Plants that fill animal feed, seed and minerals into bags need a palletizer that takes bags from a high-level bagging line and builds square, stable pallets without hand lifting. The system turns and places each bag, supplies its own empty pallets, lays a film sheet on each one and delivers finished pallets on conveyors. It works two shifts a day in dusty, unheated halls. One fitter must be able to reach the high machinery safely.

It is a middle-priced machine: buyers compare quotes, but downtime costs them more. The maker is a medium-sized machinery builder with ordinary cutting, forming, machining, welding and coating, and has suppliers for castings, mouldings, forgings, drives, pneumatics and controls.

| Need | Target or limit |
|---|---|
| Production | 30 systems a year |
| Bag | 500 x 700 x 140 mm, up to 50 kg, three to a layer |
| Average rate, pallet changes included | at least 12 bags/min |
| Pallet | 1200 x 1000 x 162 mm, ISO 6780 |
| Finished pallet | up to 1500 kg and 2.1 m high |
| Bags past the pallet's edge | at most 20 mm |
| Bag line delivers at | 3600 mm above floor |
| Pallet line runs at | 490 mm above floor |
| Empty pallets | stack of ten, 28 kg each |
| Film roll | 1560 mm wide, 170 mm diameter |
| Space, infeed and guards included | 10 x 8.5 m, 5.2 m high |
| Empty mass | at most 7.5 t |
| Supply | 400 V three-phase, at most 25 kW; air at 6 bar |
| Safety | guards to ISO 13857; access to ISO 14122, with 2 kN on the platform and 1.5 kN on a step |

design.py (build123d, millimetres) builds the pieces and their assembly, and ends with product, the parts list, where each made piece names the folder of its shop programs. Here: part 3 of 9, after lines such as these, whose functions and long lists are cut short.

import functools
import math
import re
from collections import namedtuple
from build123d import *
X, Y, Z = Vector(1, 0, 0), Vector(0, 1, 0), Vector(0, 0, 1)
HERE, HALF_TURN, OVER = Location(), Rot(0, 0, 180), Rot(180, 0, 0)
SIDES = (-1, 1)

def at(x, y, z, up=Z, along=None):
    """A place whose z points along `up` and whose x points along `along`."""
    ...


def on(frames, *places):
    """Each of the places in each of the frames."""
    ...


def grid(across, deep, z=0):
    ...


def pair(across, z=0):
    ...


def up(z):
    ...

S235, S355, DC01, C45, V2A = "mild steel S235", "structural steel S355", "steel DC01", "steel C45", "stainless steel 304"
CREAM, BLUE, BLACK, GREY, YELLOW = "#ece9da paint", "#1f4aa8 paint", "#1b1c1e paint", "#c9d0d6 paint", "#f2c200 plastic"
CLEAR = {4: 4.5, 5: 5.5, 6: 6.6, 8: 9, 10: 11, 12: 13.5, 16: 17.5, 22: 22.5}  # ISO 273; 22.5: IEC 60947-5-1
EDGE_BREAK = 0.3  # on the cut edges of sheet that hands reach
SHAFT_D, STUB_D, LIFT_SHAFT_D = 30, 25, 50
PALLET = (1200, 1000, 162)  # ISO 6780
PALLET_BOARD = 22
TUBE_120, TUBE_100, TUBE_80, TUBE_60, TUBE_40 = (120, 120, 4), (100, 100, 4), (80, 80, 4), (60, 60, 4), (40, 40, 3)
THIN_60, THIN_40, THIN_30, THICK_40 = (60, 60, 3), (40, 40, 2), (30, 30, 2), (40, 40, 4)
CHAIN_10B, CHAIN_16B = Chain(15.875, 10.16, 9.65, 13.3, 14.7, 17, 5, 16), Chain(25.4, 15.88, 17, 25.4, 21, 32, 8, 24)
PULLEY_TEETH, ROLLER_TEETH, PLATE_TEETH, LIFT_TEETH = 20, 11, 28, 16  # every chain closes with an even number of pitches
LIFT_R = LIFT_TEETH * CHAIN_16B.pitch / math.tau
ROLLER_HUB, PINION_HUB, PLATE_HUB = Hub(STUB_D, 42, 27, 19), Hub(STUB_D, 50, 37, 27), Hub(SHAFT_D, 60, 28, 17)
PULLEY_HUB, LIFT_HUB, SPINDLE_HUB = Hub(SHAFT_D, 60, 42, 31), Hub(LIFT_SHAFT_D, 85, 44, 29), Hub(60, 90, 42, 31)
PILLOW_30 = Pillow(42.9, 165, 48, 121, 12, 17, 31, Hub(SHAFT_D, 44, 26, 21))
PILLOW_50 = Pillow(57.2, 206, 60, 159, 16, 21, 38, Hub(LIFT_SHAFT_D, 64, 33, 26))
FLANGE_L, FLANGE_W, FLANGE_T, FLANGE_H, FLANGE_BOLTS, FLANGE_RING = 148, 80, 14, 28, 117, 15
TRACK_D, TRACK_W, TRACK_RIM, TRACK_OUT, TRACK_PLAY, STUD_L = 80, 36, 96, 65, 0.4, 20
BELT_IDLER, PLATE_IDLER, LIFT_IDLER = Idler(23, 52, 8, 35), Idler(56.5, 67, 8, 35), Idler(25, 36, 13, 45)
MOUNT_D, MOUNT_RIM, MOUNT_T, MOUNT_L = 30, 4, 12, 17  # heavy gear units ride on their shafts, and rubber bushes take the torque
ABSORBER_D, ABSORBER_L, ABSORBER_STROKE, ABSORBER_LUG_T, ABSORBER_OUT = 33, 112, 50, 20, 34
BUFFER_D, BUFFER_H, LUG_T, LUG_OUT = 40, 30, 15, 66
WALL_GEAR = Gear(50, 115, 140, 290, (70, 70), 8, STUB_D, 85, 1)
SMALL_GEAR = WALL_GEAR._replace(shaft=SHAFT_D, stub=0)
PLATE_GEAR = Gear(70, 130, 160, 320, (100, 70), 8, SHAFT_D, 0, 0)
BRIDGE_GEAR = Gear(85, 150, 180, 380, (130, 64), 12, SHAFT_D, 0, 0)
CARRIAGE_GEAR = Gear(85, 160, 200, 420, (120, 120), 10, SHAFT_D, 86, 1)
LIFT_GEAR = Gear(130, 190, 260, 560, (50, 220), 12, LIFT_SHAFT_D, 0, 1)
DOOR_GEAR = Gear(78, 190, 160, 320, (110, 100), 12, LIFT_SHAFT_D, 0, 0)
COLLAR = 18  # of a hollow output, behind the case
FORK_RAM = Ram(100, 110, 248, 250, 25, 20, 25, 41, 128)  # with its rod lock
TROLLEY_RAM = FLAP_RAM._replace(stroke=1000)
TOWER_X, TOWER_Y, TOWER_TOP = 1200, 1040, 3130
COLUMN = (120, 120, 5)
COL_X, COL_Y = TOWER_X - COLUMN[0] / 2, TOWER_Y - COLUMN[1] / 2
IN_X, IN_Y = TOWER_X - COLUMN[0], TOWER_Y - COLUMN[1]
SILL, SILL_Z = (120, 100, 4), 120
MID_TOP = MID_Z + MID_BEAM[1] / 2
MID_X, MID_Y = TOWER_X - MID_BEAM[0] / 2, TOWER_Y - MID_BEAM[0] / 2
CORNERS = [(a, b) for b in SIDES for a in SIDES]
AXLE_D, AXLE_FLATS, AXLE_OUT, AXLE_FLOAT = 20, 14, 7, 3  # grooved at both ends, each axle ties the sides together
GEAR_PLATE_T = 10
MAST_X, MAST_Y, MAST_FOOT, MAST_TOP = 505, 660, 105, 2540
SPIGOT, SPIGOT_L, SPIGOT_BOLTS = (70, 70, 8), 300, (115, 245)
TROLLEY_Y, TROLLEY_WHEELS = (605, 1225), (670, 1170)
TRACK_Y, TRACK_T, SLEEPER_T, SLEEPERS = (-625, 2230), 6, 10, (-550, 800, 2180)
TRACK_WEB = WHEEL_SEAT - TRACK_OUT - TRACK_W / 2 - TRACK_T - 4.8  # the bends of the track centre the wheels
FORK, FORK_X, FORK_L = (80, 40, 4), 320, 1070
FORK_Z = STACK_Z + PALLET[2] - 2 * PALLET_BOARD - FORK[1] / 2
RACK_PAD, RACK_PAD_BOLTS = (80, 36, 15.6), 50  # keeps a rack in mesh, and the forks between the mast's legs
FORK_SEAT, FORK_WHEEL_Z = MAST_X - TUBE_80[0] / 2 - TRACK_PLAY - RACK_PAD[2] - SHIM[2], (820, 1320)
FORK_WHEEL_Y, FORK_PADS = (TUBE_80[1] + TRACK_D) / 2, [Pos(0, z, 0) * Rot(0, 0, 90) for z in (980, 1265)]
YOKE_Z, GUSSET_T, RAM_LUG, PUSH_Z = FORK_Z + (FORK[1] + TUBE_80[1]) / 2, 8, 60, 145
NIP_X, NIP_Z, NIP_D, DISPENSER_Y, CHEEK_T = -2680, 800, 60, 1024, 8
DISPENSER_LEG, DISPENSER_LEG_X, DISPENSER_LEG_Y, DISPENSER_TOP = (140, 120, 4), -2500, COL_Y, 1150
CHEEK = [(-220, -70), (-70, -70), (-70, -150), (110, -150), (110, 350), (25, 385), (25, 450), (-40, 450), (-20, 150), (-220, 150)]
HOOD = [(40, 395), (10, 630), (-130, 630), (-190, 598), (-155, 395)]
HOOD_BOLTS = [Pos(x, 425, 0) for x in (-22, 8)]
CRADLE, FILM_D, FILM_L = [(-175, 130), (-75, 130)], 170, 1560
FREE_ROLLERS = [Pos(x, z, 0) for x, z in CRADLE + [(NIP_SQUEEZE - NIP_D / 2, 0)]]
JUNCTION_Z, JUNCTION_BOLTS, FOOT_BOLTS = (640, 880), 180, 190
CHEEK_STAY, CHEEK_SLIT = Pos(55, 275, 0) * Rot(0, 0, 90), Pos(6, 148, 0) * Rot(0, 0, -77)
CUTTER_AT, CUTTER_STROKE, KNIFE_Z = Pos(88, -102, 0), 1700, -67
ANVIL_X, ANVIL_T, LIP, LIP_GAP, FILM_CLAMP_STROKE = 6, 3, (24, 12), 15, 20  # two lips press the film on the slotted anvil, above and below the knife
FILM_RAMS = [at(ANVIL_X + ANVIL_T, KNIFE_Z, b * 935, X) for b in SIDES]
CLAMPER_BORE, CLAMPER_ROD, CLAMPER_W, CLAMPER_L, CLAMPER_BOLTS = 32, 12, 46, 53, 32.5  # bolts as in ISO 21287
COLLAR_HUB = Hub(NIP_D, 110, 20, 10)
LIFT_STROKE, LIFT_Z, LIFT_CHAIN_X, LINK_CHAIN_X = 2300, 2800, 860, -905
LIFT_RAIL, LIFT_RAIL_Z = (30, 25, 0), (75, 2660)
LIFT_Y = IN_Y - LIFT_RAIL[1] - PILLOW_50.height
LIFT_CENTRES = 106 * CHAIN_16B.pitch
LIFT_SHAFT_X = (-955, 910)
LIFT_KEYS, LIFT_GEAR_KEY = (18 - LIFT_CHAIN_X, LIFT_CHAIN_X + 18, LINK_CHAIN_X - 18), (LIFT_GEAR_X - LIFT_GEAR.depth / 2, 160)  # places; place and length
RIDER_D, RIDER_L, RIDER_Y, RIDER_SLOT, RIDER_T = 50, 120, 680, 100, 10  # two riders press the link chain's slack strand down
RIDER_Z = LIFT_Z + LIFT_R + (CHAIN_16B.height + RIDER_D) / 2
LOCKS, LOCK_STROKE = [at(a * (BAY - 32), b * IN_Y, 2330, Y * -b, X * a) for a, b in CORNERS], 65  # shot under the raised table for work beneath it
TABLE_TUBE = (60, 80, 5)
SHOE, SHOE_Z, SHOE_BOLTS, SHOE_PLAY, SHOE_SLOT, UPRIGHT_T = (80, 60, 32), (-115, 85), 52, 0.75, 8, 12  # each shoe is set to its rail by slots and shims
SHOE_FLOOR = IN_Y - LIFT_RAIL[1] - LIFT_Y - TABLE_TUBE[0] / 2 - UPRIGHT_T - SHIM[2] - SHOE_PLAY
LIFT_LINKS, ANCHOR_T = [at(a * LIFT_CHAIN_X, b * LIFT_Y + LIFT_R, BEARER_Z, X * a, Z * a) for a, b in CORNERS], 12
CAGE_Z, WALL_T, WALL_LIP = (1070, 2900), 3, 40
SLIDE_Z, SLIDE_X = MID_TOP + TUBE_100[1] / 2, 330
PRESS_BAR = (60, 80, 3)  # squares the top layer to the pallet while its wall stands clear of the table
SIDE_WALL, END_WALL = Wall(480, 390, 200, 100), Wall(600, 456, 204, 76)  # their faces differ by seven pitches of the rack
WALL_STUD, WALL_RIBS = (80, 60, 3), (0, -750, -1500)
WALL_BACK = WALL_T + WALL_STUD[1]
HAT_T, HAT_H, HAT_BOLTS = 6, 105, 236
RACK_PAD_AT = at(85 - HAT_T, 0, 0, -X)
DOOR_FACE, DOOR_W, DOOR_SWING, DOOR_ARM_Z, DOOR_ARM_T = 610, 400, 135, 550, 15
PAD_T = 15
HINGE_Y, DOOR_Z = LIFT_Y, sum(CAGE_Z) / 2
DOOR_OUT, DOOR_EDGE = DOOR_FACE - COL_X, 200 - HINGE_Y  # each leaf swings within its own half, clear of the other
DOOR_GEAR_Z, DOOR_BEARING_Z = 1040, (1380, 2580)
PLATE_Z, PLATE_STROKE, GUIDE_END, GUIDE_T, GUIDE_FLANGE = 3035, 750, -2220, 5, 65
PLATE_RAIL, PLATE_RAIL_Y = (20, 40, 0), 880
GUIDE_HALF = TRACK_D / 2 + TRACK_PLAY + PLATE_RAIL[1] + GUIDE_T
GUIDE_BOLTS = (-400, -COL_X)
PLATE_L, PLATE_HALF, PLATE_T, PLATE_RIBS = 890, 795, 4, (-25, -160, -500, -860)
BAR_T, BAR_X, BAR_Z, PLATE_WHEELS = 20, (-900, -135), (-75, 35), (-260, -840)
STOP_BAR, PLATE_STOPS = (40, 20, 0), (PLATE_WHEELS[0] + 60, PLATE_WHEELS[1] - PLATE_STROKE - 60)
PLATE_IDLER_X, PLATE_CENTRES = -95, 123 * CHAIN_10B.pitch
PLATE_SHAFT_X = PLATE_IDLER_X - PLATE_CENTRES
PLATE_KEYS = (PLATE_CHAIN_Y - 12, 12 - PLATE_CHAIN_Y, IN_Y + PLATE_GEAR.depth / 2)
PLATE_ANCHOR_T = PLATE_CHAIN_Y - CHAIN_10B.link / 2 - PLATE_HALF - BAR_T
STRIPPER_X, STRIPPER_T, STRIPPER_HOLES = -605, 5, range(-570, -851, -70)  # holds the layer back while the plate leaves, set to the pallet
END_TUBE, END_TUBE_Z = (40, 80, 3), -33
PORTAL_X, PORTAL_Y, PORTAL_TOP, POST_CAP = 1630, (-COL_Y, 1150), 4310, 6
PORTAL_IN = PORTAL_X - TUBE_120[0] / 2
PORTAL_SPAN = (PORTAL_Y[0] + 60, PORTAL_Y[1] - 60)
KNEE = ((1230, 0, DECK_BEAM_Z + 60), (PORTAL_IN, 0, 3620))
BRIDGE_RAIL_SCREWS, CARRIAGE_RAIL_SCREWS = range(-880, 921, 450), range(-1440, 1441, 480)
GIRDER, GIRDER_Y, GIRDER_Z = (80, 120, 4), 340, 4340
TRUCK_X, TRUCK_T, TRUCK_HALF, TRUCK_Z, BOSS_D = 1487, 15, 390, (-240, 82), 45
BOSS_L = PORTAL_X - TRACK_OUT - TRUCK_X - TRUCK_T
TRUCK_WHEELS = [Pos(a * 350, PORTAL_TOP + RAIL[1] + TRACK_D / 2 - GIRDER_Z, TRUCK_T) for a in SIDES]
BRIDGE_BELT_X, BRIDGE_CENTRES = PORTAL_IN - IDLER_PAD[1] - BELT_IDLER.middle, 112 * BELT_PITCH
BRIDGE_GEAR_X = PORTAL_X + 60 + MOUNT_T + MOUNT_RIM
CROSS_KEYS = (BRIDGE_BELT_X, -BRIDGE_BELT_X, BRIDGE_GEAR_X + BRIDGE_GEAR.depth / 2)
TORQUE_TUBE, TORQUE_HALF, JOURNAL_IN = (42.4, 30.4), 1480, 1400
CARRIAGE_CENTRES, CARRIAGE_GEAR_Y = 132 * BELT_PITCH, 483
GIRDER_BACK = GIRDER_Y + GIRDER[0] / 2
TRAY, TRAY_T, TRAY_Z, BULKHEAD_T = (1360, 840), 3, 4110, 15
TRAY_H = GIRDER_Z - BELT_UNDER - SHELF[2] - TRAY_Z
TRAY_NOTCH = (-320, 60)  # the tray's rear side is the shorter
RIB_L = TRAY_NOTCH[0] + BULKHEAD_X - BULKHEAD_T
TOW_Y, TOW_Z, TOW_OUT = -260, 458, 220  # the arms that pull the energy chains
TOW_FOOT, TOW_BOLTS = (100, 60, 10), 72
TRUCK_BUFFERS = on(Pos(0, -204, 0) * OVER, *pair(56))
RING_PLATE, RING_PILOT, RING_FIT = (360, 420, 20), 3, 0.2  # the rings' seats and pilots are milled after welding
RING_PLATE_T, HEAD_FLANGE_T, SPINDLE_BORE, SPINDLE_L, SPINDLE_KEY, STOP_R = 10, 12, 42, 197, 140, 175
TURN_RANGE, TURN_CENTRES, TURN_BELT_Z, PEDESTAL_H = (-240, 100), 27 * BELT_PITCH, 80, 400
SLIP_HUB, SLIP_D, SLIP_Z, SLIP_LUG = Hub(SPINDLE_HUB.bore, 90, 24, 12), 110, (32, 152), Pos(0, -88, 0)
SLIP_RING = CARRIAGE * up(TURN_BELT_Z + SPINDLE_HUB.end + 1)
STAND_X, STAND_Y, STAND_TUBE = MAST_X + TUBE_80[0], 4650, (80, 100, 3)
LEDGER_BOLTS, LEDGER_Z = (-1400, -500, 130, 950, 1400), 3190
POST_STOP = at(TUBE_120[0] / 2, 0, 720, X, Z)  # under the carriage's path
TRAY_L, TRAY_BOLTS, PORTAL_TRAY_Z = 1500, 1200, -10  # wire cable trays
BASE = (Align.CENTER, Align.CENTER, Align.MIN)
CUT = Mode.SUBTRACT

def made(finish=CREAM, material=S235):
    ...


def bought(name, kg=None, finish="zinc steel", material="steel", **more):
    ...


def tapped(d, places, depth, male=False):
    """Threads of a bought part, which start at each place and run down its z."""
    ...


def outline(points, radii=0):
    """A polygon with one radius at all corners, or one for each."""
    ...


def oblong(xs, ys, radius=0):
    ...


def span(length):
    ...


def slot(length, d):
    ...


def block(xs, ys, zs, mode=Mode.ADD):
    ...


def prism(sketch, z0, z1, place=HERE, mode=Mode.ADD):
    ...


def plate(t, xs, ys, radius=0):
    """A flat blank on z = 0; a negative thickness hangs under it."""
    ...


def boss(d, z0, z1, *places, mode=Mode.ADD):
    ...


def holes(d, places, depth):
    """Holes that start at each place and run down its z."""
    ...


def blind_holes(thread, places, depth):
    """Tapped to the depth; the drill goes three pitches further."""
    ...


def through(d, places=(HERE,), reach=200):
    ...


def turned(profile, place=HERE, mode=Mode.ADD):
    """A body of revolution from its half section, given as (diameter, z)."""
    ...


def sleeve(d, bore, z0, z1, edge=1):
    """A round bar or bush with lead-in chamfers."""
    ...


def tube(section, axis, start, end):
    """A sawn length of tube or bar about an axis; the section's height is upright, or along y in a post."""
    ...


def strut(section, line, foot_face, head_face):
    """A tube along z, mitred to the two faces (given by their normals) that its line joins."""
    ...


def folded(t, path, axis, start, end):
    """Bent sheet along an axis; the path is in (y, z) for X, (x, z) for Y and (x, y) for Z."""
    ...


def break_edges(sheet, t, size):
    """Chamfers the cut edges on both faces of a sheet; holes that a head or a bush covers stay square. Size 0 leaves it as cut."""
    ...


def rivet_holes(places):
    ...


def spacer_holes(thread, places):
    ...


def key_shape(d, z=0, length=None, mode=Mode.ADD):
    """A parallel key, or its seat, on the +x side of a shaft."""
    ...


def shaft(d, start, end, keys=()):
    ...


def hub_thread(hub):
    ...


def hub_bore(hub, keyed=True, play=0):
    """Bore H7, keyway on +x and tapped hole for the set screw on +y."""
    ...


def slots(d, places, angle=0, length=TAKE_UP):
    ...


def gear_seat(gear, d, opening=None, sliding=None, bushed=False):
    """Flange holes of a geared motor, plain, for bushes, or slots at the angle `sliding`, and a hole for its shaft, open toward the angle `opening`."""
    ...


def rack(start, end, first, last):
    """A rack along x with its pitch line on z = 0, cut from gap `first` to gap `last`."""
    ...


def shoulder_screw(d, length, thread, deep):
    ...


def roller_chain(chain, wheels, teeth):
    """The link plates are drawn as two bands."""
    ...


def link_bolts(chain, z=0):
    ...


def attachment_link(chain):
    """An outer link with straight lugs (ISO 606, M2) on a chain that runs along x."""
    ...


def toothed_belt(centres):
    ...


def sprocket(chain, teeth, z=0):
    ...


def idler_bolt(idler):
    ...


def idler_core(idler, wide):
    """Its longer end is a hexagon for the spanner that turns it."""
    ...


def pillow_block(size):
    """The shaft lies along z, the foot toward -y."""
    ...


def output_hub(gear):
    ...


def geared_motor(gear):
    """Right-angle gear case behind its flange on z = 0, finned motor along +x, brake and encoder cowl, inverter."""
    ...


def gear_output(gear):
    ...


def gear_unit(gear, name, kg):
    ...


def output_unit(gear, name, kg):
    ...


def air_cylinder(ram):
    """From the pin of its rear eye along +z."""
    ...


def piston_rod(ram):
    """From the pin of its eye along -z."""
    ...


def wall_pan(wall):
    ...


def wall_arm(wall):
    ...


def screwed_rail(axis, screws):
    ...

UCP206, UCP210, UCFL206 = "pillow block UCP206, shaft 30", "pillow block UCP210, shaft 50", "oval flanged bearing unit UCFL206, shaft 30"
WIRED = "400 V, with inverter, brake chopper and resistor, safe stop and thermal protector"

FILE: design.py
@made()
def make_track(edge=EDGE_BREAK):
    with BuildPart() as part:
        inside = TRACK_D + 2 * TRACK_PLAY + 2 * TRACK_T
        folded(TRACK_T, [(55, inside), (0, inside), (0, 0), (55, 0)], Y, *TRACK_Y)
        break_edges(part, TRACK_T, edge)
    return part.part


@made()
def make_track_tie():
    with BuildPart() as part:
        tube(TUBE_60, X, -TRACK_WEB, TRACK_WEB)
    return part.part


LUG = [(-RAM_LUG, -25), (25, -25), (25, 25), (-RAM_LUG, 25)]


@made()
def make_ram_lug():
    """Welded flat on the trolley's beams, four more take the wheels' studs."""
    with BuildPart() as part:
        prism(outline(LUG, [0, 20, 20, 0]), -20, 0)
        through(16)
    return part.part


@made()
def make_push_lug():
    with BuildPart() as part:
        prism(outline(LUG, [0, 20, 20, 0]), -20, 0)
        through(12)
    return part.part


@made()
def make_fork_cheek(edge=EDGE_BREAK):
    with BuildPart() as part:
        low, high = FORK_WHEEL_Z
        ear = FORK_WHEEL_Y + 30
        half = [(ear, low - 35), (ear, low + 30), (50, low + 110), (50, high - 110), (ear, high - 30), (ear, high + 35)]
        prism(outline(half + [(-y, z) for y, z in half[::-1]], 15), -STUD_L, 0)
        through(16, [Pos(b * FORK_WHEEL_Y, z, 0) for z in FORK_WHEEL_Z for b in SIDES])
        through(CLEAR[6], on(FORK_PADS, *pair(RACK_PAD_BOLTS)))
        break_edges(part, STUD_L, edge)
    return part.part


@made()
def make_fork_gusset():
    with BuildPart() as part:
        foot = FORK_Z - YOKE_Z - FORK[1] / 2 + 6
        prism(outline([(-105, foot), (60, foot), (60, 58), (-55, 58), (-105, foot + 40)], 6), *span(GUSSET_T))
        prism(oblong(span(TUBE_80[0] + 0.4), (-TUBE_80[1] / 2 - 0.4, TUBE_80[1] / 2), 8), *span(GUSSET_T), mode=CUT)
    return part.part


@bought("shoulder screw 20 x 25, M16, ISO 7379, 12.9", 0.16, "blackened steel", threads=tapped(16, [HERE], 22, True))
def make_ram_pin():
    with BuildPart() as part:
        shoulder_screw(FORK_RAM.pin, FORK_RAM.seat, 16, 22)
    return part.part


@made()
def make_trolley_beam():
    with BuildPart() as part:
        tube(TUBE_80, Y, *span(TROLLEY_Y[1] - TROLLEY_Y[0]))
    return part.part


@made()
def make_trolley_tie():
    """Also the cross member of the infeed's stand."""
    with BuildPart() as part:
        tube(TUBE_80, X, *span(2 * MAST_X + TUBE_80[0]))
    return part.part


MAST_BOLTS = [at(0, TUBE_80[1] / 2, z, Y) for z in SPIGOT_BOLTS]


@made()
def make_spigot():
    with BuildPart() as part:
        tube(SPIGOT, Z, 0, SPIGOT_L)
        holes(8, [at(0, SPIGOT[1] / 2, z, Y) for z in SPIGOT_BOLTS], 20)
    return part.part


@made()
def make_mast_leg():
    with BuildPart() as part:
        tube(TUBE_80, Z, 0, MAST_TOP - MAST_FOOT - TUBE_80[1])
        holes(CLEAR[8], MAST_BOLTS, 20)
    return part.part


@made()
def make_fork_yoke():
    with BuildPart() as part:
        tube(TUBE_80, X, *span(2 * (FORK_SEAT - STUD_L)))
    return part.part


@made()
def make_fork():
    with BuildPart() as part:
        tube(FORK, Y, -FORK_L, TUBE_80[1] + 20)  # runs on under the yoke, between two gussets
    return part.part


PUSHER = "ISO air cylinder 63 x 1000 with eyes and end sensors, 1870 N at 6 bar"
HOIST = "ISO air cylinder 100 x 250 with eyes, three sensors and a rod lock that either port releases, 4712 N at 6 bar"


@bought(PUSHER, 5.5, "anodised aluminium", "aluminium")
def make_trolley_cylinder():
    with BuildPart() as part:
        air_cylinder(TROLLEY_RAM)
    return part.part


@bought(PUSHER, 3.2, "chrome")
def make_trolley_rod():
    with BuildPart() as part:
        piston_rod(TROLLEY_RAM)
    return part.part


@bought(HOIST, 5.6, "anodised aluminium", "aluminium")
def make_fork_cylinder():
    with BuildPart() as part:
        air_cylinder(FORK_RAM)
    return part.part


@bought(HOIST, 2.3, "chrome")
def make_fork_rod():
    with BuildPart() as part:
        piston_rod(FORK_RAM)
    return part.part


@bought("pool pallet 1200 x 1000", 28, "#2a62c4 paint", "pine", prop=True)
def make_pallet():
    with BuildPart() as part:
        long, wide, high = PALLET
        plate(high - PALLET_BOARD, span(long), span(wide))
        for a in SIDES:
            block((a * 50, a * (long / 2 - 160)), span(wide), (PALLET_BOARD, high - 2 * PALLET_BOARD), CUT)
            block(span(long), (a * 50, a * (wide / 2 - 100)), (PALLET_BOARD, high), CUT)
            block(span(long - 200), (a * 50, a * (wide / 2 - 100)), (0, high), CUT)
        with Locations(up(high - PALLET_BOARD)), GridLocations(180, 1, 7, 1):
            Box(120, wide, PALLET_BOARD, align=BASE)
    return part.part


# ---------------------------------------------------------------- sheet dispenser
@made()
def make_dispenser_foot():
    """Also the foot and the splice plate of the infeed's stand."""
    with BuildPart() as part:
        plate(10, span(240), span(240), 10)
        through(CLEAR[12], grid(FOOT_BOLTS, FOOT_BOLTS))
    return part.part


@made()
def make_dispenser_leg():
    with BuildPart() as part:
        tube(DISPENSER_LEG, Z, 10, DISPENSER_TOP - 4)
        rivet_holes([at(0, -DISPENSER_LEG[1] / 2, z + dz, -Y) for z in JUNCTION_Z for dz in span(JUNCTION_BOLTS)])
    return part.part


@made()
def make_dispenser_cap():
    with BuildPart() as part:
        plate(-4, span(DISPENSER_LEG[0]), span(DISPENSER_LEG[1]), 8)
    return part.part


@made()
def make_dispenser_cheek(edge=EDGE_BREAK):
    with BuildPart() as part:
        prism(outline(CHEEK), 0, CHEEK_T)
        nip = Pos(NIP_D / 2, 0, 0) * Rot(0, 0, 90)
        through(NIP_D + 2, [nip])
        through(CLEAR[12], on(nip, *pair(FLANGE_BOLTS)))
        through(CLEAR[8], on(nip, *grid(*SMALL_GEAR.bolts)) + FREE_ROLLERS[:2])
        slots(CLEAR[8], FREE_ROLLERS[2:], length=4)
        slots(CHEEK_T, [CHEEK_SLIT], length=105)
        through(CLEAR[8], on(CHEEK_STAY, *pair(40)))
        through(CLEAR[6], HOOD_BOLTS + on(CUTTER_AT, *pair(24)))
        break_edges(part, CHEEK_T, edge)
    return part.part


@made(material=DC01)
def make_trough(edge=EDGE_BREAK):
    with BuildPart() as part:
        folded(2, [(-220, 150), (-220, -70), (-135, -70)], Z, -DISPENSER_Y, DISPENSER_Y)
        break_edges(part, 2, edge)
    return part.part


STAY_ENDS = on([up(DISPENSER_Y), up(-DISPENSER_Y) * OVER], *pair(40))


@bought("slotted aluminium profile 40 x 80, cut to 2048, ends tapped M8", 6.2, "anodised aluminium", "aluminium", threads=tapped(8, STAY_ENDS, 24))
def make_cheek_stay():
    with BuildPart() as part:
        prism(oblong(span(80), span(40), 4), -DISPENSER_Y, DISPENSER_Y)
        with Locations(*grid(40, 40)):
            Box(8, 24, 2 * DISPENSER_Y, mode=CUT)
        holes(8, STAY_ENDS, 24)
    return part.part


@made(material=DC01)
def make_dispenser_back(edge=EDGE_BREAK):
    with BuildPart() as part:
        plate(2, span(2 * DISPENSER_Y), (0, 280))
        break_edges(part, 2, edge)
    return part.part


@made(material=DC01)
def make_hood(edge=EDGE_BREAK):
    with BuildPart() as part:
        folded(3, HOOD, Z, *span(2 * (DISPENSER_Y + CHEEK_T)))
        break_edges(part, 3, edge)
    return part.part


@made(material=DC01)
def make_hood_end(edge=EDGE_BREAK):
    with BuildPart() as part:
        prism(outline(HOOD, [0, 7.5, 7.5, 7.5, 0]), 0, 3)
        through(CLEAR[6], HOOD_BOLTS)
        break_edges(part, 3, edge)
    return part.part


CRADLE_ROLLER = "rubber-covered idler roller 60 x 1928, sealed bearings, tapped axle 2048"


@bought(CRADLE_ROLLER, 5.5, "light grey plastic", "rubber")
def make_cradle_roller():
    """Two carry the roll, the third presses the film on the nip roller."""
    with BuildPart() as part:
        sleeve(NIP_D, AXLE_D + 0.1, *span(2 * DISPENSER_Y - 120))
    return part.part


@bought(CRADLE_ROLLER, 4.9, threads=tapped(8, on([HERE, OVER], up(DISPENSER_Y)), 20))
def make_cradle_axle():
    with BuildPart() as part:
        boss(AXLE_D, -DISPENSER_Y, DISPENSER_Y)
        holes(8, on([HERE, OVER], up(DISPENSER_Y)), 20)
    return part.part


@bought("rubber-covered drive roller 60 x 1928, journals 30, keyed", 16, "black rubber")
def make_nip_roller():
    with BuildPart() as part:
        shaft(SHAFT_D, -SMALL_GEAR.depth - COLLAR, 2 * DISPENSER_Y + CHEEK_T)
        key_shape(SHAFT_D, -SMALL_GEAR.depth / 2)
        boss(NIP_D, CHEEK_T + 60, 2 * DISPENSER_Y + CHEEK_T - 60)
    return part.part


NIP_MOTOR = f"worm geared motor 0.37 kW, 25:1, encoder, {WIRED}"


@gear_unit(SMALL_GEAR, NIP_MOTOR, 12)
def make_nip_motor():
    with BuildPart() as part:
        geared_motor(SMALL_GEAR)
    return part.part


@output_unit(SMALL_GEAR, NIP_MOTOR, 1.2)
def make_nip_output():
    with BuildPart() as part:
        gear_output(SMALL_GEAR)
    return part.part


CUTTER = "rodless air cylinder 25 x 1700 with end sensors, 295 N at 6 bar"
CUTTER_BOLTS, BLADE_BOLTS = on([HERE, OVER], *pair(24, DISPENSER_Y)), on(at(0, 34, 0, Y, Z), *pair(40))


@bought(CUTTER, 4.5, "anodised aluminium", "aluminium", threads=tapped(6, CUTTER_BOLTS, 16))
def make_cutter_barrel():
    with BuildPart() as part:
        block(span(32), span(32), span(2 * DISPENSER_Y))
        for b in SIDES:
            block(span(40), span(40), (b * (CUTTER_STROKE / 2 + 50), b * DISPENSER_Y))
        holes(6, CUTTER_BOLTS, 16)
    return part.part


@bought(CUTTER, 0.4, "black plastic", "aluminium", threads=tapped(6, BLADE_BOLTS, 14))
def make_cutter_slide():
    with BuildPart() as part:
        block(span(44), (-22, 34), span(100))
        block(span(32.2), span(32.2), span(100), CUT)
        holes(6, BLADE_BOLTS, 14)
    return part.part


@bought("double-edged film knife, hardened tool steel", 0.08, "ground steel")
def make_knife():
    with BuildPart() as part:
        prism(outline([(20, -30), (20, 30), (-49, 30), (-99, 0), (-49, -30)]), 0, 2)
        for b in SIDES:  # the two bevels
            split(bisect_by=Plane((-99, 0, 0.2), z_dir=(0.187, -b * 0.312, -1)))
        through(CLEAR[6], on(Rot(0, 0, 90), *pair(40)))
    return part.part

@made()
def make_anvil():
    with BuildPart() as part:
        folded(ANVIL_T, [(46, -33), (ANVIL_X, -33), (ANVIL_X, -130), (60, -130)], Z, -DISPENSER_Y, DISPENSER_Y)
        for b in SIDES:  # room for the nip's bearing and bolts
            block((0, 60), (-85, 0), (b * (DISPENSER_Y - 45), b * DISPENSER_Y), CUT)
        prism(slot(CUTTER_STROKE + 60, 8), -5, 5, at(ANVIL_X, KNIFE_Z, 0, X, Z), CUT)
        through(CLAMPER_ROD + 2, FILM_RAMS, 5)
        through(CLEAR[6], on(FILM_RAMS, *grid(CLAMPER_BOLTS, CLAMPER_BOLTS)), 5)
    return part.part


@made()
def make_clamp_bar():
    with BuildPart() as part:
        tube(TUBE_40, Z, *span(2 * DISPENSER_Y - 110))
        screws = [at(0, 0, ram.position.Z, X) for ram in FILM_RAMS]
        through(CLEAR[8], screws)
        holes(20, screws, TUBE_40[0])  # for the socket
    return part.part


@bought("self-adhesive EPDM foam strip 12 x 24 x 1700", 0.08, "black rubber", "foam")
def make_clamp_lip():
    with BuildPart() as part:
        block((0, LIP[0]), span(LIP[1]), span(CUTTER_STROKE))
    return part.part


CLAMPER = "compact air cylinder 32 x 20, pulling, spring return, 380 N at 6 bar"


@bought(CLAMPER, 0.3, "anodised aluminium", "aluminium", threads=tapped(6, on(OVER, *grid(CLAMPER_BOLTS, CLAMPER_BOLTS)), 12))
def make_clamp_cylinder():
    with BuildPart() as part:
        plate(CLAMPER_L, span(CLAMPER_W), span(CLAMPER_W), 4)
        boss(CLAMPER_ROD + 0.1, 0, 14, mode=CUT)
        boss(CLAMPER_BORE, 14, 26 + FILM_CLAMP_STROKE, mode=CUT)
        holes(6, on(OVER, *grid(CLAMPER_BOLTS, CLAMPER_BOLTS)), 12)
    return part.part


CLAMP_ROD_END = up(-ANVIL_T - LIP_GAP - LIP[0]) * OVER


@bought(CLAMPER, 0.06, "chrome", threads=tapped(8, [CLAMP_ROD_END], 16))
def make_clamp_rod():
    with BuildPart() as part:
        boss(CLAMPER_ROD, CLAMP_ROD_END.position.Z, 14)
        boss(CLAMPER_BORE - 0.1, 14, 26)
        holes(8, [CLAMP_ROD_END], 16)
    return part.part


@bought("guide collar 60 x 110 x 20 with set screw", 0.35, "aluminium", "aluminium", threads=hub_thread(COLLAR_HUB))
def make_roll_collar():
    with BuildPart() as part:
        sleeve(COLLAR_HUB.d, 0, 0, COLLAR_HUB.end, 2)
        hub_bore(COLLAR_HUB, keyed=False)
    return part.part


@bought("roll of polyethylene film", 25, "#c4c8cc plastic", "HDPE", prop=True)
def make_film_roll():
    with BuildPart() as part:
        sleeve(FILM_D, 76, *span(FILM_L))
    return part.part


@bought("junction box IP65, 24 V, with terminals", 0.6, "#c9d0d6 plastic", "PC")
def make_junction_box():
    with BuildPart() as part:
        plate(75, span(150), span(130), 8)
        plate(6, span(JUNCTION_BOLTS + 20), span(40), 4)
        through(CLEAR[6], pair(JUNCTION_BOLTS))
    return part.part


# ---------------------------------------------------------------- lift
@made()
def make_lift_rail():
    with BuildPart() as part:
        tube(LIFT_RAIL, Z, *LIFT_RAIL_Z)
    return part.part


@made()
def make_lift_pad():
    """Tapped for both sizes of pillow block."""
    with BuildPart() as part:
        plate(-LIFT_RAIL[1], span(PILLOW_50.length + 4), span(60))
        for size in (PILLOW_30, PILLOW_50):
            through(size.thread, pair(size.bolts))
    return part.part


@made()
def make_lift_gear_plate():
    with BuildPart() as part:
        plate(MOUNT_T, (-110, 190), span(276))
        gear_seat(LIFT_GEAR, 60, 180, bushed=True)
    return part.part


@made()
def make_lift_idler_lug():
    with BuildPart() as part:
        plate(-LUG_T, (-40, IN_Y - LIFT_Y), span(60))
        through(12, [idler_bolt(LIFT_IDLER)])
    return part.part


@bought(UCP210, 2.3, "dark grey paint", "cast iron")
def make_lift_pillow():
    with BuildPart() as part:
        pillow_block(PILLOW_50)
    return part.part


@bought(UCP210, 0.45, "steel", threads=hub_thread(PILLOW_50.ring))
def make_lift_ring():
    with BuildPart() as part:
        boss(PILLOW_50.ring.d, -19, PILLOW_50.ring.end)
        hub_bore(PILLOW_50.ring, keyed=False)
    return part.part


@made("steel", C45)
def make_lift_shaft():
    with BuildPart() as part:
        shaft(LIFT_SHAFT_D, *LIFT_SHAFT_X, LIFT_KEYS)
        key_shape(LIFT_SHAFT_D, *LIFT_GEAR_KEY, CUT)
    return part.part


@bought("round-ended shaft key 14 x 9 x 160, C45, DIN 6885", 0.155, "steel")
def make_gear_key():
    with BuildPart() as part:
        key_shape(LIFT_SHAFT_D, 0, LIFT_GEAR_KEY[1])
    return part.part


@bought("sprocket 16B-1, 16 teeth, bore 50, keyway 14", 2.5, "steel", threads=hub_thread(LIFT_HUB))
def make_lift_sprocket():
    with BuildPart() as part:
        sprocket(CHAIN_16B, LIFT_TEETH)
        boss(LIFT_HUB.d, 0, LIFT_HUB.end)
        hub_bore(LIFT_HUB)
    return part.part


LIFT_TENSIONER = "idler sprocket 16B-1, 16 teeth, on a sealed bearing and eccentric core"


@bought(LIFT_TENSIONER, 1.7, "steel")
def make_lift_idler():
    with BuildPart() as part:
        sprocket(CHAIN_16B, LIFT_TEETH)
        through(LIFT_IDLER.journal + 0.1)
    return part.part


@bought(LIFT_TENSIONER, 0.55)
def make_lift_idler_core():
    with BuildPart() as part:
        idler_core(LIFT_IDLER, CHAIN_16B.inner - 0.2)
    return part.part


@bought("roller chain 16B-1, 228 pitches", 15.7, "steel")
def make_lift_chain():
    with BuildPart() as part:
        roller_chain(CHAIN_16B, [(0, 0), (-LIFT_CENTRES, 0)], LIFT_TEETH)
    return part.part


@bought("attachment link 16B-1, M2", 0.35, "steel")
def make_lift_link():
    with BuildPart() as part:
        attachment_link(CHAIN_16B)
    return part.part


@bought("roller chain 16B-1, 148 pitches", 10.2, "steel")
def make_link_chain():
    with BuildPart() as part:
        roller_chain(CHAIN_16B, [(0, 0), (0, 2 * LIFT_Y)], LIFT_TEETH)
    return part.part


LIFT_MOTOR = f"bevel geared motor 5.5 kW, 40:1, spring brake, absolute encoder, {WIRED}"


@gear_unit(LIFT_GEAR, LIFT_MOTOR, 118)
def make_lift_motor():
    with BuildPart() as part:
        geared_motor(LIFT_GEAR)
    return part.part


@output_unit(LIFT_GEAR, LIFT_MOTOR, 3)
def make_lift_output():
    with BuildPart() as part:
        gear_output(LIFT_GEAR)
    return part.part


CATCH = "overspeed safety catch, hollow shaft 50, for loads to 1500 N m, arrests with 2200 N m, with 2 NC contacts 24 V"


@bought(CATCH, 14, "dark grey paint", "cast iron", threads=tapped(12, grid(*LIFT_GEAR.bolts), 25))
def make_safety_catch():
    with BuildPart() as part:
        plate(-25, span(160), span(250), 20)
        boss(200, -120, 0)
        block((90, 125), span(50), (-80, -30))  # its switch
        through(output_hub(LIFT_GEAR).d + 0.2)
        through(12, grid(*LIFT_GEAR.bolts))
    return part.part


@output_unit(LIFT_GEAR, CATCH, 3)
def make_catch_hub():
    with BuildPart() as part:
        gear_output(LIFT_GEAR)
    return part.part


@bought("braking resistor 60 ohm, 600 W, 5 kW for 12 s, IP65, with thermal switch and touch guard", 3, "anodised aluminium", "aluminium")
def make_braking_resistor():
    with BuildPart() as part:
        plate(8, span(340), span(110), 4)
        for b in SIDES:
            block(span(330), (b * 18, b * 52), (8, 70))
        through(CLEAR[10], pair(200))
    return part.part


@made()
def make_rider_bracket():
    with BuildPart() as part:
        foot, near, far = MID_TOP - RIDER_Z, MID_Y - 40 - RIDER_Y, MID_Y + 40 - RIDER_Y
        prism(outline([(near, foot), (far, foot), (far, foot + 140), (near - 40, 30), (-30, 30), (-30, -RIDER_SLOT - 30), (near, foot + 90)],
                      [0, 0, 20, 20, 10, 10, 20]), *span(RIDER_T))
        slots(CLEAR[12], [Pos(0, -RIDER_SLOT / 2, 0)], 90, RIDER_SLOT)
    return part.part


@bought("polyamide chain rider 50 x 120 on a steel sleeve, bore 12.5", 0.4, "black plastic", "PA6")
def make_chain_rider():
    with BuildPart() as part:
        sleeve(RIDER_D, 12.5, 0, RIDER_L)
    return part.part


LOCK = "weld-on locking bolt 30, captive, stroke 65, with detents, 20 kN"


@bought(LOCK, 2.4, CREAM)
def make_lock_housing():
    with BuildPart() as part:
        block((-25, 32), span(50), (-118, 0))
        boss(44, 0, 45)
        boss(30.4, -115, 45, mode=CUT)
        prism(slot(LOCK_STROKE, 12.4), 0, 30, at(0, 0, LOCK_STROKE / 2 - 95, -X, Z), CUT)
    return part.part


@bought(LOCK, 0.95)
def make_lock_bolt():
    with BuildPart() as part:
        sleeve(30, 0, -115, 45, 2)
        boss(12, 0, 60, at(0, 0, -95, -X))
        boss(26, 45, 70, at(0, 0, -95, -X))
    return part.part


@made()
def make_table_bearer():
    with BuildPart() as part:
        tube(TABLE_TUBE, X, *span(2 * LIFT_CHAIN_X + 70))
    return part.part


@made()
def make_table_arm():
    with BuildPart() as part:
        tube(TABLE_TUBE, Y, *span(2 * LIFT_Y + 40))
    return part.part


@made()
def make_table_upright():
    with BuildPart() as part:
        plate(UPRIGHT_T, span(SHOE[0] + 14), (SHOE_Z[0] - SHOE[1] / 2, SHOE_Z[1] + SHOE[1] / 2), 4)
        slots(CLEAR[8], on([Pos(0, z, 0) for z in SHOE_Z], *pair(SHOE_BOLTS)), length=SHOE_SLOT)
    return part.part


@made("white plastic", "PA6")
def make_guide_shoe():
    with BuildPart() as part:
        plate(SHOE[2], span(SHOE[0]), span(SHOE[1]))
        block(span(LIFT_RAIL[0] + 2 * SHOE_PLAY), span(SHOE[1]), (SHOE_FLOOR, SHOE[2]), CUT)
        through(8, pair(SHOE_BOLTS))
    return part.part


@made()
def make_anchor_cheek():
    with BuildPart() as part:
        plate(ANCHOR_T, span(60), (CHAIN_16B.lug - 11, LIFT_R - TABLE_TUBE[0] / 2))
        through(CLEAR[CHAIN_16B.pin], link_bolts(CHAIN_16B))
    return part.part


# ---------------------------------------------------------------- stacking cage
@made(BLUE)
def make_side_wall(edge=EDGE_BREAK):
    with BuildPart() as part:
        wall_pan(SIDE_WALL)
        break_edges(part, WALL_T, edge)
    return part.part


@made(BLUE)
def make_end_wall(edge=EDGE_BREAK):
    with BuildPart() as part:
        wall_pan(END_WALL)
        break_edges(part, WALL_T, edge)
    return part.part


@made(BLUE)
def make_wall_stud():
    with BuildPart() as part:
        tube(WALL_STUD, Z, CAGE_Z[0] + 30 - SLIDE_Z, CAGE_Z[1] - 30 - SLIDE_Z)
    return part.part


@made(BLUE)
def make_wall_rib():
    with BuildPart() as part:
        tube(THIN_60, X, *span(2 * SLIDE_X - WALL_STUD[0]))
    return part.part


@made(BLUE)
def make_press_bar():
    with BuildPart() as part:
        tube(PRESS_BAR, X, *span(2 * SIDE_WALL.half - 20))
    return part.part


@made(BLUE)
def make_side_arm():
    with BuildPart() as part:
        wall_arm(SIDE_WALL)
    return part.part


@made(BLUE)
def make_end_arm():
    with BuildPart() as part:
        wall_arm(END_WALL)
    return part.part


@made(BLUE, S355)
def make_wall_rack():
    with BuildPart() as part:
        rack(-END_WALL.close - 30, END_WALL.face - WALL_BACK, -24, 20)
    return part.part


@made()
def make_wall_gear_pad():
    with BuildPart() as part:
        plate(-PAD_T, span(280), span(80))
        through(8, pair(HAT_BOLTS))
    return part.part


@made(BLUE)
def make_wall_gear_hat():
    with BuildPart() as part:
        foot = HAT_T - HAT_H
        folded(HAT_T, [(140, foot), (85, foot), (85, 0), (-85, 0), (-85, foot), (-140, foot)], Y, *span(100))
        gear_seat(WALL_GEAR, 40)
        through(CLEAR[8], pair(HAT_BOLTS))
        through(CLEAR[6], on(up(-70) * RACK_PAD_AT, *pair(RACK_PAD_BOLTS)), 10)
    return part.part


@made("white plastic", "PA6")
def make_rack_pad():
    with BuildPart() as part:
        plate(RACK_PAD[2], span(RACK_PAD[0]), span(RACK_PAD[1]))
        through(6, pair(RACK_PAD_BOLTS))
    return part.part


WALL_MOTOR = f"self-locking worm geared motor 0.37 kW, 100:1, shaft 25, brake, encoder, {WIRED}"
DOOR_MOTOR = f"bevel geared motor 0.75 kW, 150:1, hollow shaft 50, brake, encoder, {WIRED}"


@gear_unit(WALL_GEAR, WALL_MOTOR, 12)
def make_wall_motor():
    with BuildPart() as part:
        geared_motor(WALL_GEAR)
    return part.part


@output_unit(WALL_GEAR, WALL_MOTOR, 1.6)
def make_wall_output():
    with BuildPart() as part:
        gear_output(WALL_GEAR)
    return part.part


@made(BLUE)
def make_door(edge=EDGE_BREAK):
    with BuildPart() as part:
        folded(WALL_T, [(WALL_LIP, DOOR_W / 2), (0, DOOR_W / 2), (0, -DOOR_W / 2), (WALL_LIP, -DOOR_W / 2)], Z, *span(CAGE_Z[1] - CAGE_Z[0]))
        break_edges(part, WALL_T, edge)
    return part.part


@made(BLUE)
def make_door_lead():
    with BuildPart() as part:
        folded(WALL_T, [(14, 44), (0, 20), (0, 0)], Y, *span(DOOR_W - 16))
    return part.part


@made(BLUE)
def make_door_rib():
    """One more backs the carriage's short bulkhead against the absorbers."""
    with BuildPart() as part:
        tube(TUBE_40, Y, *span(RIB_L))
    return part.part


@made(BLUE)
def make_door_arm():
    with BuildPart() as part:
        back = DOOR_OUT + WALL_T + TUBE_40[0]
        prism(outline([(back, -595), (41, -34), (-32, 42), (back, -315)]), *span(DOOR_ARM_T))
        prism(outline([(back + 40, -500), (-170, -165), (back + 40, -340)], 8), -10, 10, mode=CUT)
        boss(110, *span(DOOR_ARM_T))
        through(DOOR_GEAR.shaft + 0.2)
    return part.part


@made(BLUE, S355)
def make_door_shaft():
    with BuildPart() as part:
        shaft(DOOR_GEAR.shaft, -DOOR_GEAR.depth - COLLAR, DOOR_BEARING_Z[1] + 40 - DOOR_GEAR_Z)
        key_shape(DOOR_GEAR.shaft, -DOOR_GEAR.depth / 2, LIFT_GEAR_KEY[1], CUT)
    return part.part


@made()
def make_door_shelf():
    with BuildPart() as part:
        plate(MOUNT_T, span(180), (HINGE_Y - IN_Y, 85))
        gear_seat(DOOR_GEAR, 56, 90, bushed=True)
    return part.part


@gear_unit(DOOR_GEAR, DOOR_MOTOR, 42)
def make_door_motor():
    with BuildPart() as part:
        geared_motor(DOOR_GEAR)
    return part.part


@output_unit(DOOR_GEAR, DOOR_MOTOR, 3)
def make_door_output():
    with BuildPart() as part:
        gear_output(DOOR_GEAR)
    return part.part


# ---------------------------------------------------------------- sliding plates
@made(BLUE)
def make_plate_guide(edge=EDGE_BREAK):
    with BuildPart() as part:
        lip, drive = -GUIDE_FLANGE, at(PLATE_SHAFT_X, 0, 0, Y)
        folded(GUIDE_T, [(lip, -GUIDE_HALF), (0, -GUIDE_HALF), (0, GUIDE_HALF), (lip, GUIDE_HALF)], X, GUIDE_END, -1)
        through(45, [drive])
        through(CLEAR[PLATE_GEAR.thread], on(drive, *grid(*PLATE_GEAR.bolts)))
        through(CLEAR[12], on(drive, *pair(FLANGE_BOLTS)) + [at(x, 0, 0, Y) for x in GUIDE_BOLTS])
        through(CLEAR[8], [Pos(x, PLATE_RAIL_Y - IN_Y, 0) for x in (*PLATE_STOPS, *STRIPPER_HOLES)])
        break_edges(part, GUIDE_T, edge)
    return part.part


@made(BLUE)
def make_plate_rail():
    with BuildPart() as part:
        tube(PLATE_RAIL, X, PLATE_STOPS[1] - 30, PLATE_STOPS[0] + 30)
        through(CLEAR[8], [Pos(x, 0, 0) for x in PLATE_STOPS])
        blind_holes(8, [Pos(x, 0, PLATE_RAIL[1] / 2) for x in STRIPPER_HOLES], 18)
    return part.part


@made(BLUE)
def make_stripper():
    with BuildPart() as part:
        top = GUIDE_HALF + STRIPPER_T
        folded(STRIPPER_T, [(STRIPPER_X, BAR_Z[0] + 50), (STRIPPER_X, top), (STRIPPER_X - 125, top)], Y, *span(2 * IN_Y - 30))
        for b in SIDES:
            block((STRIPPER_X - 18, STRIPPER_X), (b * (PLATE_HALF - 15), b * IN_Y), span(400), CUT)
        through(CLEAR[8], [Pos(x, b * PLATE_RAIL_Y, 0) for x in STRIPPER_HOLES[1:3] for b in SIDES])
    return part.part


@made("zinc steel")
def make_plate_stop():
    with BuildPart() as part:
        tube(STOP_BAR, Z, 0, TRACK_D - 10)
        holes(8, [OVER], 80)
    return part.part


@made(BLUE)
def make_guide_end_block():
    with BuildPart() as part:
        plate(12, span(76), span(60))
        through(8, pair(40))
    return part.part


@made(BLUE)
def make_guide_end_tube():
    with BuildPart() as part:
        tube(END_TUBE, Y, *span(2 * IN_Y - 30))
        spacer_holes(8, [at(0, b * (IN_Y - GUIDE_T - 30), a * 20, X) for a, b in CORNERS])
        rivet_holes(on(at(END_TUBE[0] / 2, 0, -20, X), *pair(TRAY_BOLTS)))
    return part.part


@made("stainless steel", V2A)
def make_sliding_plate():
    with BuildPart() as part:
        plate(PLATE_T, (-PLATE_L, -2), span(2 * PLATE_HALF))
    return part.part


@made("stainless steel", V2A)
def make_plate_skin():
    with BuildPart() as part:
        plate(-2, (-PLATE_L + 10, -2), span(2 * PLATE_HALF - 40))  # the lift presses each layer flat against it
    return part.part


@made("stainless steel", V2A)
def make_plate_rib():
    with BuildPart() as part:
        tube(THICK_40, Y, -PLATE_HALF, PLATE_HALF)
    return part.part


@made("stainless steel", V2A)
def make_plate_bar():
    with BuildPart() as part:
        plate(BAR_T, BAR_X, BAR_Z, 8)
        through(16, [Pos(x, -TRACK_PLAY, 0) for x in PLATE_WHEELS])
        through(30, [Pos(GUIDE_BOLTS[0], 0, 0)])  # lets a spanner reach the guide's bolt
    return part.part


@made("stainless steel", V2A)
def make_plate_anchor():
    with BuildPart() as part:
        plate(-PLATE_ANCHOR_T, span(70), (0, 32))
        through(CHAIN_10B.pin, link_bolts(CHAIN_10B))
    return part.part


@made("steel", C45)
def make_plate_shaft():
    with BuildPart() as part:
        shaft(SHAFT_D, GUIDE_T + 1 - IN_Y, IN_Y + PLATE_GEAR.depth + COLLAR, PLATE_KEYS)
    return part.part


@bought("sprocket 10B-1, 28 teeth, bore 30, keyway 8", 1.4, "steel", threads=hub_thread(PLATE_HUB))
def make_plate_sprocket():
    with BuildPart() as part:
        sprocket(CHAIN_10B, PLATE_TEETH)
        boss(PLATE_HUB.d, 0, PLATE_HUB.end)
        hub_bore(PLATE_HUB)
    return part.part


PLATE_TENSIONER = "idler sprocket 10B-1, 28 teeth, on a sealed bearing and eccentric core"


@bought(PLATE_TENSIONER, 1.1, "steel")
def make_plate_idler():
    with BuildPart() as part:
        sprocket(CHAIN_10B, PLATE_TEETH)
        through(PLATE_IDLER.journal + 0.1)
    return part.part


@bought(PLATE_TENSIONER, 0.65)
def make_plate_idler_core():
    with BuildPart() as part:
        idler_core(PLATE_IDLER, CHAIN_10B.inner - 0.2)
    return part.part


@bought("roller chain 10B-1, 274 pitches", 4.1, "steel")
def make_plate_chain():
    with BuildPart() as part:
        roller_chain(CHAIN_10B, [(0, 0), (PLATE_CENTRES, 0)], PLATE_TEETH)
    return part.part


@bought("attachment link 10B-1, M2", 0.07, "steel")
def make_plate_link():
    with BuildPart() as part:
        attachment_link(CHAIN_10B)
    return part.part


PLATE_MOTOR = f"bevel geared motor 0.75 kW, 15:1, brake, encoder, {WIRED}"


@gear_unit(PLATE_GEAR, PLATE_MOTOR, 22)
def make_plate_motor():
    with BuildPart() as part:
        geared_motor(PLATE_GEAR)
    return part.part


@output_unit(PLATE_GEAR, PLATE_MOTOR, 1.4)
def make_plate_output():
    with BuildPart() as part:
        gear_output(PLATE_GEAR)
    return part.part


# ---------------------------------------------------------------- top frame
@made()
def make_front_beam():
    with BuildPart() as part:
        tube(TUBE_120, X, -PORTAL_IN, PORTAL_IN)
        spacer_holes(16, pair(2 * COL_X))
        spacer_holes(12, [at(x, 0, 0, Y) for x in LEDGER_BOLTS])
    return part.part


@made()
def make_rear_beam():
    with BuildPart() as part:
        tube(TUBE_120, X, -PORTAL_IN, PORTAL_IN)
        spacer_holes(12, [at(a * STAND_X + b * 62, 0, 0, Y) for a, b in CORNERS])
    return part.part


@made()
def make_portal_sill():
    with BuildPart() as part:
        tube(SILL, Y, *PORTAL_SPAN)
    return part.part


@made()
def make_portal_post():
    with BuildPart() as part:
        tube(TUBE_120, Z, POST_CAP, PORTAL_TOP - TOWER_TOP - POST_CAP)
        rivet_holes(on(POST_STOP, *pair(100)))
    return part.part


@made()
def make_post_cap():
    with BuildPart() as part:
        plate(POST_CAP, span(TUBE_120[0]), span(TUBE_120[1]), 8)
        through(6, on(Pos(0, -25, 0), *pair(84)))
    return part.part


@made()
def make_portal_beam():
    """Two carry the bridge's rails and two lie on the tower; all are drilled alike."""
    with BuildPart() as part:
        tube(COLUMN, Y, *PORTAL_SPAN)
        rivet_holes([Pos(0, y, 60) for y in BRIDGE_RAIL_SCREWS] + on(at(60, 0, PORTAL_TRAY_Z, X), *pair(TRAY_BOLTS)))
        spacer_holes(16, [Pos(0, COL_Y, 0)])
    return part.part


@made()
def make_knee_brace():
    with BuildPart() as part:
        strut(TUBE_60, KNEE, Z, X)
    return part.part


@made()
def make_absorber_lug():
    with BuildPart() as part:
        plate(-ABSORBER_LUG_T, (-30, ABSORBER_OUT), span(60))
        through(ABSORBER_D + 1)
    return part.part


@made()
def make_bridge_gear_plate(edge=EDGE_BREAK):
    with BuildPart() as part:
        plate(MOUNT_T, span(190), (-70, 160), 6)
        gear_seat(BRIDGE_GEAR, 40, 270, bushed=True)
        break_edges(part, MOUNT_T, edge)
    return part.part


@made("steel", C45)
def make_bridge_rail():
    with BuildPart() as part:
        screwed_rail(Y, BRIDGE_RAIL_SCREWS)
    return part.part


@bought("ISO10642 M6x35")
def make_rail_screw():
    with BuildPart() as part:
        turned([(0, -35), (6, -35), (6, -3.72), (13.44, 0), (0, 0)])
    return part.part


@made(BLACK)
def make_torque_tube():
    with BuildPart() as part:
        boss(TORQUE_TUBE[0], -TORQUE_HALF, TORQUE_HALF)
        through(TORQUE_TUBE[1], reach=TORQUE_HALF)
    return part.part


@made(BLACK, S355)
def make_drive_journal():
    with BuildPart() as part:
        shaft(SHAFT_D, JOURNAL_IN, BRIDGE_GEAR_X + BRIDGE_GEAR.depth + COLLAR, CROSS_KEYS[::2])
    return part.part


@made(BLACK, S355)
def make_end_journal():
    with BuildPart() as part:
        shaft(SHAFT_D, -PORTAL_X - 5, -JOURNAL_IN, CROSS_KEYS[1:2])
    return part.part


@bought("timing belt T20, 32 wide, steel cords, 4880 long", 1.2, "#d8d8d0 plastic", "rubber", flexible=True)
def make_bridge_belt():
    with BuildPart() as part:
        toothed_belt(BRIDGE_CENTRES)
    return part.part


BRIDGE_MOTOR = f"bevel geared motor 1.5 kW, 6.5:1, brake, encoder, {WIRED}"


@gear_unit(BRIDGE_GEAR, BRIDGE_MOTOR, 32)
def make_bridge_motor():
    with BuildPart() as part:
        geared_motor(BRIDGE_GEAR)
    return part.part


@output_unit(BRIDGE_GEAR, BRIDGE_MOTOR, 1.6)
def make_bridge_output():
    with BuildPart() as part:
        gear_output(BRIDGE_GEAR)
    return part.part


# ---------------------------------------------------------------- bridge and carriage
@made()
def make_girder():
    with BuildPart() as part:
        tube(GIRDER, X, -TRUCK_X, TRUCK_X)
        rivet_holes([Pos(x, 0, GIRDER[1] / 2) for x in CARRIAGE_RAIL_SCREWS] + on(at(0, -GIRDER[0] / 2, 30, -Y), *pair(TRAY_BOLTS)))
    return part.part


@made("steel", C45)
def make_carriage_rail():
    with BuildPart() as part:
        screwed_rail(X, CARRIAGE_RAIL_SCREWS)
    return part.part


@made(material=S355)
def make_truck_plate(edge=EDGE_BREAK):
    """Joins the girders, and bears the carriage's absorbers."""
    with BuildPart() as part:
        plate(TRUCK_T, span(2 * TRUCK_HALF), TRUCK_Z, 6)
        prism(oblong(span(460), (-110, 40), 40), 0, TRUCK_T, mode=CUT)
        through(ABSORBER_D + 1, TRUCK_BUFFERS)
        break_edges(part, TRUCK_T, edge)
    return part.part


@made()
def make_truck_boss():
    with BuildPart() as part:
        sleeve(BOSS_D, 0, 0, BOSS_L)
        through(16)
    return part.part


@made()
def make_truck_cover(edge=EDGE_BREAK):
    with BuildPart() as part:
        top, out = TRUCK_Z[1] + 4, PORTAL_X + 54 - TRUCK_X
        folded(4, [(top, 0), (top, out), (-20, out)], X, -TRUCK_HALF, TRUCK_HALF)  # the bridge's switches see its unbroken lower edge
        holes(50, on(TRUCK_WHEELS, up(out)), 30)
        slots(24, on(Pos(0, 30, out), *pair(340)), length=170)
        break_edges(part, 4, edge)
    return part.part


@made()
def make_gear_spacer():
    with BuildPart() as part:
        tube(TUBE_60, Y, 0, CARRIAGE_GEAR_Y - GEAR_PLATE_T - GIRDER_BACK)
    return part.part


@made()
def make_carriage_gear_plate():
    with BuildPart() as part:
        plate(GEAR_PLATE_T, (-170, 85), span(170), 6)
        gear_seat(CARRIAGE_GEAR, 36, 270)
    return part.part


@bought("timing belt T20, 32 wide, steel cords, 5680 long", 1.4, "#d8d8d0 plastic", "rubber", flexible=True)
def make_carriage_belt():
    with BuildPart() as part:
        toothed_belt(CARRIAGE_CENTRES)
    return part.part


CARRIAGE_MOTOR = f"bevel geared motor 2.2 kW, 5:1, brake, encoder, {WIRED}"


@gear_unit(CARRIAGE_GEAR, CARRIAGE_MOTOR, 38)
def make_carriage_motor():
    with BuildPart() as part:
        geared_motor(CARRIAGE_GEAR)
    return part.part


@output_unit(CARRIAGE_GEAR, CARRIAGE_MOTOR, 2.8)
def make_carriage_output():
    with BuildPart() as part:
        gear_output(CARRIAGE_GEAR)
    return part.part


@made(BLUE)
def make_carriage_tray(edge=EDGE_BREAK):
    with BuildPart() as part:
        half = TRAY[1] / 2
        folded(TRAY_T, [(-half, TRAY_H), (-half, 0), (half, 0), (half, TRAY_H)], X, *span(TRAY[0]))
        prism(oblong(span(RING_PLATE[0] + 0.2), span(RING_PLATE[1] + 0.2), 20), -1, 10, mode=CUT)
        block((-TRAY[0], TRAY_NOTCH[0]), (TRAY_NOTCH[1], TRAY[1]), (0, TRAY_H), CUT)
        prism(oblong((-530, -360), (60 - half, TRAY_NOTCH[1] - 140), 30), -1, 10, mode=CUT)
        through(CLEAR[8], on(Pos(0, TOW_Y, 0), *pair(TOW_BOLTS)))
        slots(CLEAR[12], on(Pos(TURN_CENTRES, 0, 0), *pair(FLANGE_BOLTS)))
        break_edges(part, TRAY_T, edge)
    return part.part


@made(BLUE)
def make_bulkhead():
    with BuildPart() as part:
        end = TRAY[1] / 2 - TRAY_T
        half = [(end, TRAY_T), (end, 85), (160, 85), (100, 55)]  # the turn belt passes over its middle
        prism(outline(half + [(-y, z) for y, z in half[::-1]], [6, 0, 20, 20, 20, 20, 0, 6]), -BULKHEAD_T, 0)
    return part.part


@made(BLUE)
def make_short_bulkhead():
    with BuildPart() as part:
        end = TRAY[1] / 2 - TRAY_T
        prism(outline([(-TRAY_NOTCH[1], TRAY_T), (end, TRAY_T), (end, 85), (-TRAY_NOTCH[1], 85)], [6, 6, 0, 0]), -BULKHEAD_T, 0)
    return part.part


@made()
def make_tow_foot():
    with BuildPart() as part:
        plate(TOW_FOOT[2], span(TOW_FOOT[0]), span(TOW_FOOT[1]), 5)
        through(8, pair(TOW_BOLTS))
    return part.part


@made()
def make_tow_post():
    with BuildPart() as part:
        tube(THIN_40, Z, TRAY_T + TOW_FOOT[2], TOW_Z - 20)
    return part.part

@made(BLUE)
def make_slip_ring_stay():
    with BuildPart() as part:
        top = SLIP_RING.position.Z - TRAY_Z + SLIP_Z[0]
        folded(5, [(-74, top), (-195, top), (-195, TRAY_T + RING_PLATE_T)], X, *span(40))
        through(6, [SLIP_LUG])
    return part.part
